**Folding deck chair with a fabric sling: product brief**

**Who and why**
- For people who want to lie back in the garden, on a balcony or on the beach, then put the chair away flat.
- One person, no armrests. One adult carries, opens and sets it.

**Comfort**
- Three recline positions, at least 10 degrees apart from first to last. They may be changed with the chair empty.
- Seat at least 380 mm wide. The empty seat's lowest point is around 300 mm above the ground, and never under 250 mm, so that people can get up.
- The frame must be bearable on bare skin after hours in the sun.

**Size and mass**
- Open: at most 650 mm wide, and 1,150 mm deep in every position.
- Folded, without loose cloth: at most 1,400 x 650 x 100 mm.
- At most 5.5 kg.

**Strength and safety**
- Users up to 110 kg; 1,600 N static on the seat.
- 1,100 N on the front edge, because people perch there.
- An empty chair that is lifted or tipped must keep its setting.
- Changing the position takes no more than 60 N by hand.
- To pass EN 581 for outdoor seating, finger traps included.

**Environment and care**
- Stays out all season: sun, rain, sand and salt air. Stands on paving, lawn or sand.
- The fabric comes off for washing without tools.

**Business**
- 20,000 chairs a year.
- Middle of the market: cost matters, but it shouldn't look or feel cheap.
- We are an outdoor furniture maker. We weld and bend tube, sew, mould plastics, work wood and sheet, and coat; castings, extrusions, textiles and hardware come from the usual suppliers.

# The design

**Three frames and a triangle**

The sling needs a bar at the head and one at the knees, and the chair must fold flat. Two frames crossed in an X give me both, with four feet. I take half the sitter's weight on the rear feet, so a 110 kg user (1,100 N) puts 275 N on each, and the 1,600 N test 400 N.

The weight tries to scissor the X flat. In the upright position the rear feet stand 705 mm behind the main pivot, so the moment on the seat frame is 550 N x 0.705 m plus about 50 N m from the cloth, or 440 N m. A strap between the feet could hold that with about 440 / 0.28 = 1,600 N. But a strap only pulls: lift the empty chair and the frames swing together. It also has to be reset down at the ground. I choose a third frame, a U-shaped prop from the back frame to notches in the seat frame. Its lever about the main pivot is 0.41 m, so it carries about 1,070 N in compression, 540 N an arm.

The prop pivots 555 mm up the back rail and is 608 mm long to its bar. With notches 470, 580 and 690 mm behind the main pivot, the back stands at 52, 46 and 40.5 degrees. A pitch of 80 mm would give only about 8.4 degrees of range, too little. The price of 110 mm is depth: 964 mm upright, but 1,035 mm in the lowest position.

The frames nest sideways: seat frame inside, back frame round it, prop outside. Each rail is 20 mm thick with a 2.5 mm gap, so 442 mm inside the seat frame becomes 572 mm overall. That leaves room for a 435 mm sling.

**The notch decides the wood**

Aluminium tube, 25 x 2 mm, would be strong enough, and about 9 m of it weighs only 3.5 kg. But bare arms and legs touch these rails, and hot metal passes its heat to skin far faster than wood does. It would also need brackets for the stops, where wood can simply be notched. I take acacia, a dense hardwood that stands up to weather.

One planed section, 35 x 20 mm, serves all six rails and arms. I sized it by the seat rail. A notch 10 mm deep leaves 25 mm of wood, with a section modulus of 20 x 25² / 6 = 2,083 mm³. Upright, the rear foot is 267 mm behind the first notch: 275 N x 267 mm gives about 35 MPa, and 400 N about 51 MPa. Clear acacia breaks at around 90 MPa. A rail 30 mm wide would leave 20 mm of wood and reach 80 MPa in the test, which knots and weather could defeat.

The front bar takes the percher. As a beam 442 mm long with 1,100 N in the middle, a 24 mm thick bar, well rounded for the knees, sees about 42 MPa; 20 mm with the same rounding would see 62 MPa. So this bar alone is thicker. It and the bar behind it sit 3 mm above the rails' centre line, which leaves 15.5 mm of wood under their mortises instead of 12.5 mm.

A percher right at one end could still split that wood off: it should hold about 1,030 N, against 1,100 N. So two 3.5 x 30 mm screws go up through each seat rail's underside, 20 mm either side of the front mortise's middle. Each has about 7 mm of full thread above the split. At an estimated 30 N/mm², 3.5 x 7 x 30 gives 735 N, or 1,470 N for the pair.

The cross bars have glued tenons, 14 mm long. The prop bar is a 20 mm dowel in blind sockets. Those are only 15 mm deep and are pried at every sitting, so a 3.5 x 30 mm screw through each arm backs up the glue.

**Keeping an empty chair set**

Under a sitter the bar presses into the floor and rear wall of its notches, and wood takes the load. Empty and lifted by the head rail, the chair instead pulls the bar out, with an estimated 7 N. Deeper notches might hold it, but 15 mm would bring back the 80 MPa.

So each notch keeps its depth and gets a 20 degree ramp from the front, and a plastic rack on the rail's inner face adds the catch. At each notch a fixed hook overhangs the bar, and a spring pawl stands 2 mm above the ramp. The bar slides down, snaps over the pawl and sits under the hook. The pawl only sinks flush with the ramp, so it never carries the sitter. Behind each hook the tooth slopes down to the next ramp; the last is a tall horn.

Plain nylon loses about half its stiffness when wet, so the racks are glass-filled PA6. At 20,000 of each hand a year, a mould is worthwhile. It asks for an even 3 mm thickness, draft and no undercuts.

**Cloth that comes off**

Staples would hold the sling, but not let it go for washing. Instead each end has a sewn pocket, fed flat through a 5 mm slot between two bars, with a 19 mm rod pushed in on the far side. Tension draws the rod against both bars. In the lowest position the loaded cloth hangs as a V at about 42 degrees and pulls 1,100 / (2 sin 42°), or 820 N, less than 2 N per millimetre of width. Even if one back bar, 487 mm long, took all of that across its thin side, it would see 820 x 487 / 8 / 2,333, or about 21 MPa.

About 920 mm of cloth hangs free between the bars. With 970 mm the seat would be deeper, but in the lowest position its empty hollow would be only 230 mm up. There the bars' edges are 691 mm apart, with the knee edge 311 mm up and the head edge 441 mm above it. Once a sitter has drawn the rods up, about 935 mm hangs between them like a chain, and sags 327 x (cosh 0.546 - 1), or 50 mm, below the knee edge: 311 - 50 = 261 mm. Folded flat, the edges are 885 mm apart, so the cloth still lets the chair close.

The rods are 405 mm long, 30 mm shorter than the cloth is wide, so that each pocket can close over their ends. The polyester panel is laser cut, which seals its edges; its sides are bound with tape.

**Pivots in wood that swells**

A plain bolt clamps the wood, then binds or loosens as it swells and dries. I buy M6 sleeve nuts, 35 mm long, for a stack of 34 mm: 16 mm of wood, a 2 mm nylon washer and 16 mm again. The bolt locks against the sleeve with thread locker, and the wood turns with 1 mm of play. The heads are sunk, so the frames pass each other.

**Making and assembly**

Rails are planed, sawn, routed and drilled; cross bars are planed and tenoned; dowels are cut to length. The ends of the rails and arms are brushed twice with end-grain sealer. The back rail and prop arm fit either side; only the notched seat rail and its rack need a left and a right.

1. Glue the seat frame, drive the front screws up into its rails and screw on the racks.
2. Glue the back frame, lay the seat frame in it and fit the main pivots.
3. Glue and screw the prop, set its bar in the notches and fit its pivots.
4. Bind and sew the sling, thread it through the slots and push in the rods.

**Against the brief**

The model below still lacks the stop behind the horns that I call for at the end, and that holds up its release.

- Width: met, 572 mm (limit 650). Depth: met, 1,035 mm at worst (limit 1,150).
- Folded: met, 1,232 x 572 x 80 mm (limit 1,400 x 650 x 100), the thickness taken over the rack horns.
- Mass: met by estimate, about 4.9 kg (limit 5.5), with acacia at 700 kg/m³.
- Seat width: met, 435 mm (at least 380).
- Seat height: not yet shown in the lowest position. The empty hollow is about 316, 291 and 261 mm up, and some 15 mm of lasting stretch in the cloth would bring the last down to the 250 mm limit. That stretch must be measured, and the panel shortened to suit.
- Recline: met, three positions over 11.6 degrees (at least 10).
- 110 kg, 1,600 N and the front edge: to be tested. By calculation the notch sees 51 MPa. But 1,100 N at one end of the front bar, in the lowest position, puts about 930 N on one front foot, 277 mm ahead of the main pivot, and so about 65 MPa in the back rail there. What wet acacia with knots can bear must be worked out before release, and the rail widened if that is too little. The front mortise alone should split at about 1,030 N, against 550 N an end from a person in the middle; the same 1,100 N right at one end would exceed it. The screws beside it should then hold about 1,470 N, a margin that the test must prove.
- Hand force: to be tested. I estimate 35 to 50 N at the head rail to free the bar, and 19 to 39 N to press it home, or up to 56 N with dry, rough parts and an oversize bar.
- Keeping its setting: to be tested. The pawls should hold 17 to 22 N, but only 8 to 10 N when soaked and slippery, against 7 N. If they let go, their crests must be raised, within the 60 N allowed by hand.
- Washing without tools: to be tested. The rods must be worked out through a gap in each seam.
- Heat on skin, handling by one adult, EN 581, standing on lawn and sand, and a season outdoors: to be tested. Finger traps are still open: the prop bar closes under its hooks and the cross bars close on the rails, so these gaps must be worked out over the whole travel. Zinc-plated steel would suffer first in salt air, so the pivots are A4 stainless steel, which costs more; the screws are stainless too, but their grade must still be set to A4. The feet stand on sealed end grain, and the season must show whether the sealer lasts on sand and paving.
- Cost: not costed. Parts, labour and moulds must be priced, and the machine time for 20,000 chairs a year worked out.

One danger remains, and it can't be left to the user. A bar set down on the very tip of a tooth can balance there, and behind the last horn nothing holds it. It must be pressed until both sides click. Any tip between two notches leaves a round bar a point of balance, so a bar that slips off under a sitter must be caught: by a notch, or behind the horn by a stop that each seat rail still needs. The stop has to be worked out, with the chair still folding flat, and the slip off every tip tested under a 110 kg load.

design.py (build123d, millimetres) builds the pieces and their assembly, and ends with product, the parts list, where each made piece names the folder of its shop programs. Its other words: bodies: what moves as one, the first standing still; joins: how the copies of a body hold; joints: a tree, each at 0 in the pose drawn; after: joints that move first; holds_by: the pair that keeps a setting, or hand, or load; lifted: off the floor for this move; stops: copies that meet at the end of a range; followers: pushed along until they touch; order: each copy with the way it comes from, and how far; show: about six seconds of the product at work; slack: loose by nature, but captive; along: threaded on before the wire is fixed; prop: only held or worked on; slings: cloth or cord fast to two bodies; seat: steadied by a rider; in_place: wound, tied or threaded where it sits; limbs: a latch, tab or flap that bends as part of its piece; carries: the load of its use; yearly: how many are made in a year; spec: the ratings, loads, sizes and flows of such a product.

FILE: design.py
"""Folding deck chair: three nested acacia frames, a polyester sling, three reclines."""

from math import acos, asin, atan2, degrees

from build123d import *


# Side rails and prop arms: x along the rail from its pivot, inner face at +z
RAIL_W, RAIL_T = 35, 20
END_R, EDGE_R = 10, 3
BACK_FOOT, BACK_HEAD = 380, 850
SEAT_FRONT, SEAT_REAR = 225, 775
PROP_PIVOT = 555  # up the back rail from the main pivot
PROP_REACH = 608  # prop pivot to prop bar
PROP_TOP, PROP_TAIL = 20, 20
INNER, OUTER = 1, -1  # the face in which a pivot's head is sunk
BACK_PIVOTS, SEAT_PIVOTS, ARM_PIVOTS = [(0, OUTER), (PROP_PIVOT, INNER)], [(0, INNER)], [(0, OUTER)]

# Inside widths of the frames
SEAT_SPAN = 442
WASHER_T = 2
GAP = WASHER_T + 0.5  # between nested rails; the running play makes the chair 572 wide
BACK_SPAN = SEAT_SPAN + 2 * (RAIL_T + GAP)
PROP_SPAN = BACK_SPAN + 2 * (RAIL_T + GAP)

# Cross bars
BAR_W, BAR_T = 35, 20
FRONT_T, FRONT_R = 24, 8
HEAD_W, HEAD_ARCH = 56, 8
SLOT = 5  # the sling passes between two bars
HEAD_RAIL_AT = BACK_HEAD - 34
TOP_BAR_AT = HEAD_RAIL_AT - HEAD_W / 2 - SLOT - BAR_W / 2
FOOT_BAR_AT = 49 - BACK_FOOT
FRONT_BAR_AT = 36 - SEAT_FRONT
KNEE_BAR_AT = FRONT_BAR_AT + BAR_W + SLOT  # lower sling bar
FRONT_RISE = 3  # both sit above the rails' centre line, which leaves more wood under their tenons
REAR_BAR_AT = SEAT_REAR - 30
BACK_MORTISES = [(FOOT_BAR_AT, 0), (TOP_BAR_AT, 0), (HEAD_RAIL_AT, 0)]
SEAT_MORTISES = [(FRONT_BAR_AT, FRONT_RISE), (KNEE_BAR_AT, FRONT_RISE), (REAR_BAR_AT, 0)]

# Glued mortise and tenon joints
MORTISE_W, MORTISE_T, MORTISE_DEEP = 25, 10, 15
TENON_L, TENON_PLAY, DOWEL_PLAY = 14, 0.2, 0.1
FRONT_SCREWS = [FRONT_BAR_AT + x for x in (-20, 20)]  # up through the rail's underside, either side of the front mortise, against splitting
FRONT_SCREW_L, FRONT_PILOT_DEEP = 30, 31

# Prop bar and its notches
PROP_BAR_D, DOWEL_CHAMFER = 20, 1
PROP_BAR_L = PROP_SPAN + 2 * MORTISE_DEEP  # it seats on the floors of its sockets
PROP_SCREW_L, PROP_PILOT_DEEP = 30, 27  # it is glued, and a screw through each arm draws it against that floor
NOTCH_D, NOTCH_DEEP = 20.5, 10
RAMP, RAMP_L = 20, 40  # the bar slides down a ramp into each notch
NOTCH_MIDDLE, NOTCH_PITCH = 580, 110  # the back stands at 52, 46 and 40.5 degrees; upright, the chair is 985 high
NOTCHES = UPRIGHT, _, LOWEST = [NOTCH_MIDDLE + i * NOTCH_PITCH for i in (-1, 0, 1)]
NOTCH_Y = RAIL_W / 2 - NOTCH_DEEP + NOTCH_D / 2
PROP_BAR_Y = RAIL_W / 2 - NOTCH_DEEP + PROP_BAR_D / 2
PROP_THRUST = 54  # the prop presses its bar into the notch's rear wall at this angle to the rail

# Detent racks: x and y from the centre of the prop bar in its notch
RACK_T, RACK_DRAFT, RACK_R = 3, 1, 1.2
STATIONS = [x - NOTCH_MIDDLE for x in NOTCHES]
LOBE_X, LOBE_Y, STRIP_Y = 36, -32, -18  # a step of the lower edge under each station
HOOK, THROAT = (-4, 12.5), (9, 8.3)  # the hook's underside follows the ramp, 0.6 over the bar
TOOTH_X, TOOTH_TOP, TOOTH_FOOT, TIP_R = -6, 26, -2, 2.5  # a tooth's face overhangs, and its back falls all the way to the next ramp
HORN_TOP = 46  # the last tooth stops a bar that has cleared the others
WINDOW_X, WINDOW_TOP = -22, -3  # the pawl's room, which begins under the ramp
PAWL_ROOT, PAWL_TIP, PAWL_Y, TIP_Y = 24, -19, -11, -13.5
ROOT_Y, ROOT_T = -12, 6  # the pawl tapers from its root, so that it bends evenly
PAWL_HEEL, CREST_X, CREST_Y = -3.5, -9.5, -4.9  # the crest stands 2 above the ramp, and the bar snaps between it and the hook
SCREW_X, SCREW_Y = 27, -24  # under each tooth, and one ahead of the first
RACK_SCREWS = [(STATIONS[0] - SCREW_X, SCREW_Y)] + [(x + SCREW_X, SCREW_Y) for x in STATIONS]
SCREW_D, SCREW_L, SCREW_HEAD, SCREW_HOLE = 3.5, 16, 7, 3.8
PILOT_D, PILOT_DEEP = 2.5, 15

# Pivots: an M6 connector bolt is set with thread locker against the end of its sleeve nut, which is 1 longer than the wood and washer on it
THREAD, KEY, HEAD_T = 6, 4, 2
SLEEVE_D, SLEEVE_L, SLEEVE_THREAD, SLEEVE_HEAD = 8, 35, 32, 17
BOLT_L, BOLT_THREAD, BOLT_SHANK, BOLT_HEAD = 20, 18, 5.3, 14.5
WASHER_D, WASHER_HOLE = 24, 8.4
PIVOT_HOLE, SINK_D, SINK_DEEP = 8.2, 18, 4

# Sling
SLING_W, CLOTH = 435, 0.5  # polyester
BINDING_W, TAPE = 10, 0.3
PANEL_W, BOUND_T = SLING_W - 2 * TAPE, CLOTH + 2 * TAPE
SEAM_FROM, SEAM_TO = -4, 4  # each pocket's lap is 20 long and twin-stitched, from within the slot on to the bar's face
TACK_L = 15  # a pocket takes this much of its width at each end to close over the rod
ROD_D, ROD_L = 19, SLING_W - 2 * TACK_L  # shut in by the tape at both ends; it slides in over the tape where the seam stops 25 short, and drops behind it
EASE = 0.2  # between layers of cloth, and between cloth and wood
POCKET_DROP = 7  # the rods hang below their slots until the sitter draws them up
HOLLOW_R, KNEE_SLOPE = 260, 36  # the hollow of the seat, and how steeply it leaves the knee bar: 920 of cloth hang free
LUMBAR_R, LUMBAR_FROM = 900, 40  # the flatter curve of the back, and the slope where it begins


def polar(length, angle):
    return Vector(length, 0).rotate(Axis.Z, angle)


def heading(v):
    return degrees(atan2(v.Y, v.X))


def apex(a, to_a, b, to_b, side=1):
    """The third corner of a triangle, to the left (side 1) of the line from a to b."""
    base = (b - a).length
    return a + polar(to_a, heading(b - a) + side * degrees(acos((to_a**2 + base**2 - to_b**2) / (2 * to_a * base))))


def setting(notch, off=(0, 0)):
    """Angles of the back frame and the prop to the seat frame, with the prop bar in a notch, or so far off it."""
    bar = Vector(notch, NOTCH_Y) + polar((NOTCH_D - PROP_BAR_D) / 2, -PROP_THRUST) + off
    pivot = apex(Vector(), PROP_PIVOT, bar, PROP_REACH)
    return heading(pivot), heading(bar - pivot)


# The frames seen from the side (x to the rear, y up), standing in the middle recline
OPENING, PROP_ANGLE = setting(NOTCH_MIDDLE)
front_foot = Vector(END_R - BACK_FOOT, END_R - RAIL_W / 2).rotate(Axis.Z, OPENING)
rear_foot = Vector(SEAT_REAR - END_R, END_R - RAIL_W / 2)
SEAT_SLOPE = -heading(rear_foot - front_foot)
SEAT = Pos(0, END_R - rear_foot.rotate(Axis.Z, SEAT_SLOPE).Y) * Rot(0, 0, SEAT_SLOPE)
BACK = SEAT * Rot(0, 0, OPENING)
PROP = BACK * Pos(PROP_PIVOT, 0) * Rot(0, 0, PROP_ANGLE - OPENING)


def spot(frame, x, y=0, z=0):
    return (frame * Pos(x, y, z)).position


def pocket(frame, bar_at, toward, outer_t, outer_r):
    """One end of the sling: from its lap down the slot, round the rod, and back up and over the bar.

    Gives the curves as (centre, radius; + turns left) and the centre of the rod.
    The slot lies on the side `toward` of the bar, with the outer bar across it.
    """
    def at(x, y):
        return spot(frame, bar_at + toward * x, y)

    edge, face = BAR_W / 2 - EDGE_R, BAR_T / 2 - EDGE_R
    on_bar, on_outer, on_rod = (r + BOUND_T / 2 + EASE for r in (EDGE_R, outer_r, ROD_D / 2))
    on_lap = on_bar + BOUND_T + EASE
    under, across = at(edge, -face), at(BAR_W / 2 + SLOT + outer_r, outer_r - outer_t / 2)
    rod = apex(under, on_bar + on_rod + POCKET_DROP, across, on_outer + on_rod + POCKET_DROP, -toward)
    return [(at(edge - SEAM_TO, face), -on_bar), (at(edge, face), -on_bar), (under, -on_bar), (rod, on_rod),
            (at(edge + on_lap + on_bar, SEAM_FROM), -on_bar), (at(edge, face), on_lap),
            (at(edge - SEAM_TO, face), on_lap), (at(-edge, face), on_bar)], rod


head_curves, HEAD_ROD = pocket(BACK, TOP_BAR_AT, 1, BAR_T, EDGE_R)
knee_curves, KNEE_ROD = pocket(SEAT * Pos(0, FRONT_RISE), KNEE_BAR_AT, -1, FRONT_T, FRONT_R)
knee, knee_r = knee_curves[-1]
hollow = knee + polar(knee_r + HOLLOW_R + EASE, 90 - KNEE_SLOPE)
lumbar = hollow + polar(LUMBAR_R - HOLLOW_R + EASE, 90 + LUMBAR_FROM)
SLING_CURVES = head_curves + [(lumbar, -LUMBAR_R), (hollow, -HOLLOW_R)] + knee_curves[::-1]


def runs(curves, left=0):
    """The straight runs (start, end) from curve to curve, moved `left` of the cloth's middle."""
    lines = []
    for (a, ra), (b, rb) in zip(curves, curves[1:]):
        normal = polar(1, heading(b - a) - degrees(asin((rb - ra) / (b - a).length)) + 90)
        lines.append((a - normal * (ra - left), b - normal * (rb - left)))
    return lines


def band(curves, thickness):
    sides = [runs(curves, left) for left in (-thickness / 2, thickness / 2)]
    with BuildSketch() as section:
        with BuildLine():
            for side in sides:
                for start, end in side:
                    Line(start, end)
                for (start, end), (after, _) in zip(side, side[1:]):
                    TangentArc(end, after, tangent=end - start)
            Line(sides[0][0][0], sides[1][0][0])
            Line(sides[0][-1][1], sides[1][-1][1])
        make_face()
    return section.sketch


def make_sling():
    with BuildPart() as sling:
        extrude(band(SLING_CURVES, CLOTH), PANEL_W / 2, both=True)
    return sling.part


def make_left_binding():
    """The tape runs the whole edge, and is tacked shut across the end of each rod's place."""
    edge = Plane.XY.offset(-SLING_W / 2)
    with BuildPart() as tape:
        extrude(edge * band(SLING_CURVES, BOUND_T), BINDING_W, dir=(0, 0, 1))
        with BuildSketch(edge), Locations(HEAD_ROD, KNEE_ROD):
            Circle((ROD_D + TAPE) / 2 + EASE)  # the pinched, tacked ends are drawn full and flat
        extrude(amount=TACK_L - EASE)
        add(make_sling(), mode=Mode.SUBTRACT)
    return tape.part


def make_right_binding():
    return mirror(make_left_binding(), Plane.XY)


def rail(start, end, pivots, mortises=()):
    with BuildPart() as part:
        with BuildSketch(), Locations(((start + end) / 2, 0)):
            RectangleRounded(end - start, RAIL_W, END_R)
        extrude(amount=RAIL_T / 2, both=True)
        fillet(part.faces().filter_by(Plane.XY).edges(), EDGE_R)
        for x, face in pivots:
            with Locations(Plane((x, 0, face * RAIL_T / 2), z_dir=(0, 0, face))):
                CounterBoreHole(PIVOT_HOLE / 2, SINK_D / 2, SINK_DEEP)
        for place in mortises:
            with BuildSketch(Plane.XY.offset(RAIL_T / 2)), Locations(place):
                SlotOverall(MORTISE_W, MORTISE_T)
            extrude(amount=-MORTISE_DEEP, mode=Mode.SUBTRACT)
    return part.part


def make_back_rail():
    return rail(-BACK_FOOT, BACK_HEAD, BACK_PIVOTS, BACK_MORTISES)


def notch_line(r):
    """Down the ramp, round the seat and up the rear wall, at r from a notch's centre."""
    foot = polar(r, -90 - RAMP)
    top = foot + polar(RAMP_L, 180 - RAMP)
    return top, foot, Vector(r, 0), Vector(r, top.Y)


def make_left_seat_rail():
    top, foot, wall, lip = notch_line(NOTCH_D / 2)
    with BuildSketch() as notch:
        with BuildLine():
            Polyline(wall, lip, top, foot)
            RadiusArc(foot, wall, -NOTCH_D / 2)
        make_face()
    with BuildPart() as part:
        add(rail(-SEAT_FRONT, SEAT_REAR, SEAT_PIVOTS, SEAT_MORTISES))
        with BuildSketch(), Locations(*[(x, NOTCH_Y) for x in NOTCHES]):
            add(notch.sketch)
        extrude(amount=RAIL_T / 2, both=True, mode=Mode.SUBTRACT)
        with Locations(*[(NOTCH_MIDDLE + x, PROP_BAR_Y + y, RAIL_T / 2) for x, y in RACK_SCREWS]):
            Hole(PILOT_D / 2, PILOT_DEEP)
        with Locations(*[Plane((x, -RAIL_W / 2, 0), z_dir=(0, -1, 0)) for x in FRONT_SCREWS]):
            CounterSinkHole(PILOT_D / 2, SCREW_HEAD / 2, FRONT_PILOT_DEEP, counter_sink_angle=90)
    return part.part


def make_right_seat_rail():
    return mirror(make_left_seat_rail(), Plane.XZ)


def make_prop_arm():
    with BuildPart() as arm:
        add(rail(-PROP_TOP, PROP_REACH + PROP_TAIL, ARM_PIVOTS))
        with Locations((PROP_REACH, 0, RAIL_T / 2)):
            Hole(PROP_BAR_D / 2, MORTISE_DEEP)
        with Locations(Plane((PROP_REACH, 0, -RAIL_T / 2), z_dir=(0, 0, OUTER))):
            CounterSinkHole(SCREW_HOLE / 2, SCREW_HEAD / 2, counter_sink_angle=90)
    return arm.part


def tenons(span):
    with BuildPart() as part:
        with BuildSketch():
            SlotOverall(MORTISE_W - TENON_PLAY, MORTISE_T - TENON_PLAY)
        extrude(amount=span / 2 + TENON_L, both=True)
    return part.part


def cross_bar(span, thickness, radius):
    with BuildPart() as bar:
        with BuildSketch():
            RectangleRounded(BAR_W, thickness, radius)
        extrude(amount=span / 2, both=True)
        add(tenons(span))
    return bar.part


def make_back_bar():
    return cross_bar(BACK_SPAN, BAR_T, EDGE_R)


def make_seat_bar():
    return cross_bar(SEAT_SPAN, BAR_T, EDGE_R)


def make_front_bar():
    return cross_bar(SEAT_SPAN, FRONT_T, FRONT_R)


def make_head_rail():
    x, z = HEAD_W / 2, BACK_SPAN / 2
    with BuildPart() as head:
        with BuildSketch(Plane.XZ):
            with BuildLine():
                Polyline((x, z), (-x, z), (-x, -z), (x, -z))
                ThreePointArc((x, -z), (x + HEAD_ARCH, 0), (x, z))
            make_face()
        extrude(amount=BAR_T / 2, both=True)
        fillet(head.edges().filter_by(lambda e: e.length > z), EDGE_R)
        add(tenons(BACK_SPAN))
    return head.part


def dowel(diameter, length):
    with BuildPart() as part:
        Cylinder(diameter / 2, length)
        chamfer(part.edges().filter_by(GeomType.CIRCLE), DOWEL_CHAMFER)
    return part.part


def make_prop_bar():
    with BuildPart() as bar:
        add(dowel(PROP_BAR_D - DOWEL_PLAY, PROP_BAR_L))
        with Locations(*bar.faces().filter_by(Plane.XY)):
            Hole(PILOT_D / 2, PROP_PILOT_DEEP)
    return bar.part


def make_rod():
    return dowel(ROD_D, ROD_L)


def make_left_detent_rack():
    """A sawtooth hooks over the bar at each notch. The bar snaps in under it and over a spring pawl,
    which only sinks flush with the ramp, so the wood takes the load. The rack's back lies on z = 0."""
    foot = NOTCH_PITCH + WINDOW_X
    tooth = [(NOTCH_PITCH - LOBE_X, STRIP_Y), (foot, STRIP_Y), (foot, TOOTH_FOOT), (TOOTH_X, TOOTH_TOP)]
    horn = [(LOBE_X, 0), (TOOTH_X, HORN_TOP)]
    pawl = [(PAWL_ROOT, ROOT_Y + ROOT_T / 2), (PAWL_HEEL, PAWL_Y), (CREST_X, CREST_Y), (PAWL_TIP, CREST_Y),
            (PAWL_TIP, TIP_Y), (PAWL_ROOT, ROOT_Y - ROOT_T / 2)]
    with BuildPart() as rack:
        with BuildSketch() as outline:
            for x, back_edge in zip(STATIONS, (tooth, tooth, horn)):
                with Locations((x, 0)):
                    Polygon((-LOBE_X, LOBE_Y), (LOBE_X, LOBE_Y), *back_edge, HOOK, THROAT, (PAWL_ROOT, WINDOW_TOP), *pawl,
                            (PAWL_ROOT, STRIP_Y), (WINDOW_X, STRIP_Y), (WINDOW_X, WINDOW_TOP), (-LOBE_X, WINDOW_TOP), align=None)
            fillet([v for v in outline.vertices() if v.Y < TOOTH_TOP - 1], RACK_R)
            fillet([v for v in outline.vertices() if v.Y > TOOTH_TOP - 1], TIP_R)
        extrude(amount=RACK_T)
        draft(rack.faces().filter_by(Plane.XY, reverse=True), Plane.XY, RACK_DRAFT)
        with Locations(*[(x, y, RACK_T) for x, y in RACK_SCREWS]):
            CounterSinkHole(SCREW_HOLE / 2, SCREW_HEAD / 2, counter_sink_angle=90)
    return rack.part


def make_right_detent_rack():
    return mirror(make_left_detent_rack(), Plane.XZ)


UP, DOWN = (Align.CENTER, Align.CENTER, Align.MIN), (Align.CENTER, Align.CENTER, Align.MAX)


def make_sleeve_nut():
    with BuildPart() as nut:
        Cylinder(SLEEVE_HEAD / 2, HEAD_T, align=UP)
        fillet(nut.edges().group_by(Axis.Z)[-1], 1.2)
        Cylinder(SLEEVE_D / 2, SLEEVE_L, align=DOWN)
        chamfer(nut.edges().group_by(Axis.Z)[0], 0.3)
        with Locations((0, 0, -SLEEVE_L)):
            Cylinder(THREAD / 2, SLEEVE_THREAD, align=UP, mode=Mode.SUBTRACT)
        with BuildSketch(Plane.XY.offset(HEAD_T)):
            RegularPolygon(KEY / 2, 6, major_radius=False)
        extrude(amount=-4, mode=Mode.SUBTRACT)
    return nut.part


def make_pivot_bolt():
    with BuildPart() as bolt:
        Cylinder(BOLT_HEAD / 2, HEAD_T, align=UP)
        chamfer(bolt.edges().sort_by(Axis.Z)[-1], 0.9, 1.6)
        Cylinder(BOLT_SHANK / 2, BOLT_L - 1, align=DOWN)
        with Locations((0, 0, -BOLT_L)):
            Cylinder(THREAD / 2, BOLT_THREAD, align=UP)
        chamfer(bolt.edges().sort_by(Axis.Z)[0], 0.6)
        with BuildSketch(Plane.XY.offset(HEAD_T)):
            RegularPolygon(KEY / 2, 6, major_radius=False)
        extrude(amount=-2.6, mode=Mode.SUBTRACT)
    return bolt.part


def make_washer():
    with BuildPart() as washer:
        with BuildSketch():
            Circle(WASHER_D / 2)
            Circle(WASHER_HOLE / 2, mode=Mode.SUBTRACT)
        extrude(amount=WASHER_T)
    return washer.part


def wood_screw(length):
    r = SCREW_D / 2
    with BuildPart() as screw:
        with BuildSketch(Plane.XZ):
            Polygon((0, 0), (0, -length), (0.15, -length), (r, 1.2 * SCREW_D - length), (r, -r), (SCREW_HEAD / 2, 0), align=None)
        revolve(axis=Axis.Z)
    return screw.part


def make_rack_screw():
    return wood_screw(SCREW_L)


def make_prop_screw():
    return wood_screw(PROP_SCREW_L)


def make_front_screw():
    return wood_screw(FRONT_SCREW_L)


# Places in the product; s is -1 on the left and 1 on the right
SIDE = Plane.YZ.location
seat, back, prop = SIDE * SEAT, SIDE * BACK, SIDE * PROP
SIDES = (-1, 1)


def inward(s, z):
    """A place at z from the middle on side s, with its own z pointing to the middle."""
    return Pos(0, 0, s * z) * Rot(90 + 90 * s, 0, 0)


def rail_at(frame, span, s):
    return frame * inward(s, (span + RAIL_T) / 2)


racks = {s: seat * Pos(NOTCH_MIDDLE, PROP_BAR_Y) * inward(s, SEAT_SPAN / 2) for s in SIDES}
pivots = [frame * inward(s, (span - GAP) / 2) for frame, span in ((back, BACK_SPAN), (prop, PROP_SPAN)) for s in SIDES]

if __name__ == "__main__":
    back_rail, prop_arm, back_bar, seat_bar = make_back_rail(), make_prop_arm(), make_back_bar(), make_seat_bar()
    rod, screw, nut, bolt, washer = make_rod(), make_rack_screw(), make_sleeve_nut(), make_pivot_bolt(), make_washer()
    assembly = Compound(children=[
        rail_at(seat, SEAT_SPAN, -1) * make_left_seat_rail(),  # Left seat rail-1
        rail_at(seat, SEAT_SPAN, 1) * make_right_seat_rail(),  # Right seat rail-1
        seat * Pos(FRONT_BAR_AT, FRONT_RISE) * make_front_bar(),  # Front bar-1
        *[seat * Pos(x, y) * seat_bar for x, y in SEAT_MORTISES[1:]],  # Seat bar
        *[rail_at(back, BACK_SPAN, s) * back_rail for s in SIDES],  # Back rail
        *[back * Pos(x, 0) * back_bar for x in (FOOT_BAR_AT, TOP_BAR_AT)],  # Back bar
        back * Pos(HEAD_RAIL_AT, 0) * make_head_rail(),  # Head rail-1
        *[rail_at(prop, PROP_SPAN, s) * prop_arm for s in SIDES],  # Prop arm
        prop * Pos(PROP_REACH, 0) * make_prop_bar(),  # Prop bar-1
        *[rail_at(prop, PROP_SPAN, s) * Pos(PROP_REACH, 0, -RAIL_T / 2) * Rot(180, 0, 0) * make_prop_screw() for s in SIDES],  # Prop screw
        racks[-1] * make_left_detent_rack(),  # Left detent rack-1
        racks[1] * make_right_detent_rack(),  # Right detent rack-1
        *[racks[s] * Pos(x, -s * y, RACK_T) * screw for s in SIDES for x, y in RACK_SCREWS],  # Rack screw
        *[seat * Pos(x, -RAIL_W / 2, s * (SEAT_SPAN + RAIL_T) / 2) * Rot(90, 0, 0) * make_front_screw() for s in SIDES for x in FRONT_SCREWS],  # Front screw
        *[place * Pos(0, 0, -WASHER_T / 2) * washer for place in pivots],  # Washer
        *[place * Pos(0, 0, -SLEEVE_L / 2) * Rot(180, 0, 0) * nut for place in pivots],  # Sleeve nut
        *[place * Pos(0, 0, SLEEVE_L / 2) * bolt for place in pivots],  # Pivot bolt
        SIDE * make_sling(),  # Sling-1
        SIDE * make_left_binding(),  # Left binding-1
        SIDE * make_right_binding(),  # Right binding-1
        SIDE * Pos(HEAD_ROD) * rod,  # Head rod-1
        SIDE * Pos(KNEE_ROD) * rod,  # Knee rod-1
    ])


def copies(name, *numbers):
    return [f"{name}-{n}" for n in numbers]


def way(frame, x, y, z=0):
    return spot(frame, x, y, z) - frame.position


def glued_up(name, rails, bars, screws=()):
    """A frame as a group: the bars go into one rail, the other rail closes it, and its screws go in from outside."""
    return {"group": name, "steps": [
        {"put": [rails[0]]},
        {"put": bars, "from": RIGHT, "travel": 30},
        {"put": [rails[1]], "from": RIGHT, "travel": 30},
        *[{"put": [screw], "from": side, "travel": 40} for screw, side in zip(screws, (LEFT, RIGHT))]]}


def bolted(n, inner):
    """Washer, sleeve nut and bolt of pivot n; `inner` points to the middle of the chair."""
    return [{"put": [f"Washer-{n}"], "from": way(back, 0, 1), "travel": 60},
            {"put": [f"Sleeve nut-{n}"], "from": -Vector(inner), "travel": 45},
            {"put": [f"Pivot bolt-{n}"], "from": inner, "travel": 30}]


def pose(notch, off):
    """Joint values with the prop bar in a notch, or so far off it."""
    opening, angle = setting(notch, off)
    return {"recline": opening - OPENING, "prop": angle - opening - (PROP_ANGLE - OPENING)}


WOOD = ["Left seat rail", "Right seat rail", "Front bar", "Seat bar", "Back rail", "Back bar", "Head rail", "Prop arm", "Prop bar"]
LEFT, RIGHT = [-1, 0, 0], [1, 0, 0]
SEAT_RAILS, SEAT_BARS = ["Left seat rail-1", "Right seat rail-1"], ["Front bar-1", "Seat bar-1", "Seat bar-2"]
BACK_RAILS, BACK_BARS = copies("Back rail", 1, 2), ["Back bar-1", "Back bar-2", "Head rail-1"]
PROP_ARMS, PROP_SCREWS = copies("Prop arm", 1, 2), copies("Prop screw", 1, 2)
RACKS, BINDINGS = ["Left detent rack-1", "Right detent rack-1"], ["Left binding-1", "Right binding-1"]
SITTER = 1100  # newtons

# Places of the prop bar: in a notch, on its ramp out from under the hook, over the teeth, over the last tooth
SEATED, MOUTH = (0, 0), polar(24, 180 - RAMP) + (0, 0.4)
CLEAR, LIFTED = (MOUTH.X, TOOTH_TOP + PROP_BAR_D / 2 + 6), (MOUTH.X, HORN_TOP + PROP_BAR_D)
FOLDED = degrees(asin((RAIL_W + BAR_T) / 2 / (TOP_BAR_AT - BAR_W / 2 + EDGE_R))) - OPENING
SPREAD = 180 - degrees(asin((RAIL_W + BAR_T) / 2 / (-FOOT_BAR_AT - BAR_W / 2))) - OPENING
LAID = 180 - degrees(asin((RAIL_W + PROP_BAR_D) / 2 / PROP_REACH))  # the prop bar lies on the back rails
OVER = 180 - degrees(asin(((RAIL_W + PROP_BAR_D) / 2 + polar(PROP_REACH - PROP_PIVOT, OPENING + FOLDED).Y) / PROP_REACH))  # or on the seat rails
PROP_RANGE = [OPENING - PROP_ANGLE - LAID, OPENING - PROP_ANGLE + OVER]  # from behind the folded frames, over the head, to their front
BEND_X = PAWL_ROOT - 2  # where a pawl leaves its root's fillets
PAWL_ROOM = {s: sorted(-s * y for y in (STRIP_Y + 1, WINDOW_TOP - 1)) for s in SIDES}
PAWLS = [(f"{side} pawl {n}", rack, s, x) for side, rack, s in zip(("left", "right"), RACKS, SIDES) for n, x in enumerate(STATIONS, 1)]

product = {
    "name": "Folding deck chair",
    "yearly": 20000,
    "pieces": {
        **{name: {"folder": name.lower().replace(" ", "_"), "material": "acacia", "finish": "acacia"} for name in WOOD},
        "Sling": {"folder": "sling", "material": "fabric", "finish": "#1a3222 fabric"},  # polyester, 320 g/m2
        **{name: {"folder": "rod", "material": "acacia", "finish": "acacia"} for name in ("Head rod", "Knee rod")},
        **{f"{side} binding": {"bought": "polyester binding tape 20 mm, by the metre", "material": "fabric", "finish": "#162b1d fabric", "grams": 5}
           for side in ("Left", "Right")},
        **{f"{side} detent rack": {"folder": f"{side.lower()}_detent_rack", "material": "PA6-GF30", "finish": "#26201c plastic"}
           for side in ("Left", "Right")},
        "Rack screw": {"bought": "WOOD 3.5x16", "finish": "stainless steel"},
        "Prop screw": {"bought": "WOOD 3.5x30", "finish": "stainless steel"},
        "Front screw": {"bought": "WOOD 3.5x30", "finish": "stainless steel"},
        "Washer": {"bought": "plastic washer M8, 8.4 x 24 x 2, wide, nylon", "material": "pa66", "finish": "#26201c plastic", "grams": 0.9},
        "Sleeve nut": {"bought": "sleeve nut M6 x 35, flat head 17, hexagon socket 4, A4 stainless steel", "material": "stainless steel", "finish": "stainless steel", "grams": 11.5,
                       "threads": [{"male": False, "d": THREAD, "pitch": 1, "from": [0, 0, -SLEEVE_L], "to": [0, 0, SLEEVE_THREAD - SLEEVE_L]}]},
        "Pivot bolt": {"bought": "furniture connector bolt M6 x 20, 4 mm hex socket, A4 stainless steel", "material": "stainless steel", "finish": "stainless steel", "grams": 5.6,
                       "threads": [{"male": True, "d": THREAD, "pitch": 1, "from": [0, 0, -BOLT_L], "to": [0, 0, BOLT_THREAD - BOLT_L]}]},
    },
    # The pivots float in their holes and are listed with the back; the cloth hangs slack from the head rod
    "bodies": {
        "seat": SEAT_RAILS + SEAT_BARS + RACKS + copies("Rack screw", *range(1, 9)) + copies("Front screw", 1, 2, 3, 4) + ["Knee rod-1"],
        "back": BACK_RAILS + BACK_BARS + ["Head rod-1"]
                + [c for name in ("Washer", "Sleeve nut", "Pivot bolt") for c in copies(name, 1, 2, 3, 4)],
        "prop": PROP_ARMS + ["Prop bar-1"] + PROP_SCREWS,
        "cloth": ["Sling-1"] + BINDINGS,
    },
    "joins": [[bar, side, "glue"] for bars, sides in ((SEAT_BARS, SEAT_RAILS), (BACK_BARS, BACK_RAILS), (["Prop bar-1"], PROP_ARMS))
              for bar in bars for side in sides]
             + [[tape, "Sling-1", "sew"] for tape in BINDINGS]
             + [[f"Pivot bolt-{n}", f"Sleeve nut-{n}", "glue"] for n in (1, 2, 3, 4)],
    # The back is always eased forward first, which draws the bar up its ramp and frees it; "after" gives only where each joint has its whole range
    # The chair is lifted to fold it; to change the recline, its feet just slide on the floor
    "joints": [
        {"name": "recline", "type": "hinge", "on": "seat", "moves": "back", "at": back.position, "axis": RIGHT,
         "range": [FOLDED, SPREAD], "after": {"prop": 40}, "lifted": True, "holds_by": ["Prop bar-1", "Left seat rail-1"]},
        {"name": "prop", "type": "hinge", "on": "back", "moves": "prop", "at": prop.position, "axis": RIGHT,
         "range": PROP_RANGE, "after": {"recline": FOLDED}, "lifted": True, "holds_by": ["Prop bar-1", "Right seat rail-1"]},
        {"name": "drape", "type": "hinge", "on": "back", "moves": "cloth", "at": spot(SIDE, HEAD_ROD.X, HEAD_ROD.Y), "axis": RIGHT, "slack": True},
    ],
    "stops": [{"joint": "recline", "at": FOLDED, "between": ["Back bar-2", "Left seat rail-1"]},
              {"joint": "recline", "at": SPREAD, "between": ["Back bar-1", "Left seat rail-1"]},
              {"joint": "prop", "at": PROP_RANGE[0], "between": ["Prop bar-1", "Back rail-1"]},
              {"joint": "prop", "at": PROP_RANGE[1], "between": ["Prop bar-1", "Left seat rail-1"]}],
    "limbs": [{"name": name, "of": rack, "range": [0, 4], "axis": way(seat, 0, 0, 1),
               "at": spot(racks[s], x + BEND_X, -s * ROOT_Y, RACK_T / 2),
               "box": [[x + PAWL_TIP - 1, PAWL_ROOM[s][0], -1], [x + BEND_X, PAWL_ROOM[s][1], RACK_T + 1]]}
              for name, rack, s, x in PAWLS],
    "followers": [{"joint": name, "between": [name, "Prop bar-1"], "toward": -1} for name, *_ in PAWLS],
    "slings": [[cloth, "seat", "back"] for cloth in ["Sling-1"] + BINDINGS],
    "order": [
        glued_up("seat frame", SEAT_RAILS, SEAT_BARS),
        {"put": ["@seat frame"]},
        {"put": copies("Front screw", 1, 2, 3, 4), "from": way(seat, 0, -1), "travel": 40},
        *[step for n, inner in ((1, RIGHT), (2, LEFT)) for step in (
            {"put": [RACKS[n - 1]], "from": inner, "travel": 20},
            {"put": copies("Rack screw", *range(4 * n - 3, 4 * n + 1)), "from": inner, "travel": 25})],
        glued_up("back frame", BACK_RAILS, BACK_BARS),
        {"put": ["@back frame"], "from": way(seat, -1, 0), "travel": 400},
        *bolted(1, RIGHT), *bolted(2, LEFT),
        glued_up("prop", PROP_ARMS, ["Prop bar-1"], PROP_SCREWS),
        {"put": ["@prop"], "path": [way(seat, MOUTH.X, MOUTH.Y), way(seat, 0, 100)]},
        *bolted(3, RIGHT), *bolted(4, LEFT),
        {"group": "sling", "steps": [{"put": ["Sling-1"]},
                                     *[{"put": [tape], "from": side, "travel": 20} for tape, side in zip(BINDINGS, (LEFT, RIGHT))]]},
        {"put": ["@sling"], "in_place": "threaded"},
        # Each rod goes in at the gap in its seam, with the pocket pulled clear of the rails, and is then drawn back
        {"put": ["Head rod-1"], "along": "Sling-1"},
        {"put": ["Knee rod-1"], "along": "Sling-1"},
    ],
    "show": [
        {"move": pose(NOTCH_MIDDLE, MOUTH), "seconds": 0.35},
        *[{"move": pose(UPRIGHT, off), "seconds": 0.35} for off in (CLEAR, MOUTH, SEATED, MOUTH, CLEAR)],
        *[{"move": pose(LOWEST, off), "seconds": 0.35} for off in (CLEAR, MOUTH, SEATED, MOUTH, LIFTED)],
        {"move": {"prop": 125}, "seconds": 0.9},
        {"move": {"recline": FOLDED}, "seconds": 1.1},
        {"move": {"prop": PROP_RANGE[0]}, "seconds": 1},
    ],
    "carries": [{"on": ["Sling-1"], "newtons": SITTER}],
    "spec": {"size": [570, 985, None], "grams": 4800,
             "loads": [{"on": "Front bar-1", "newtons": SITTER, "way": [0, 0, -1]}]},  # perching on the front edge
}
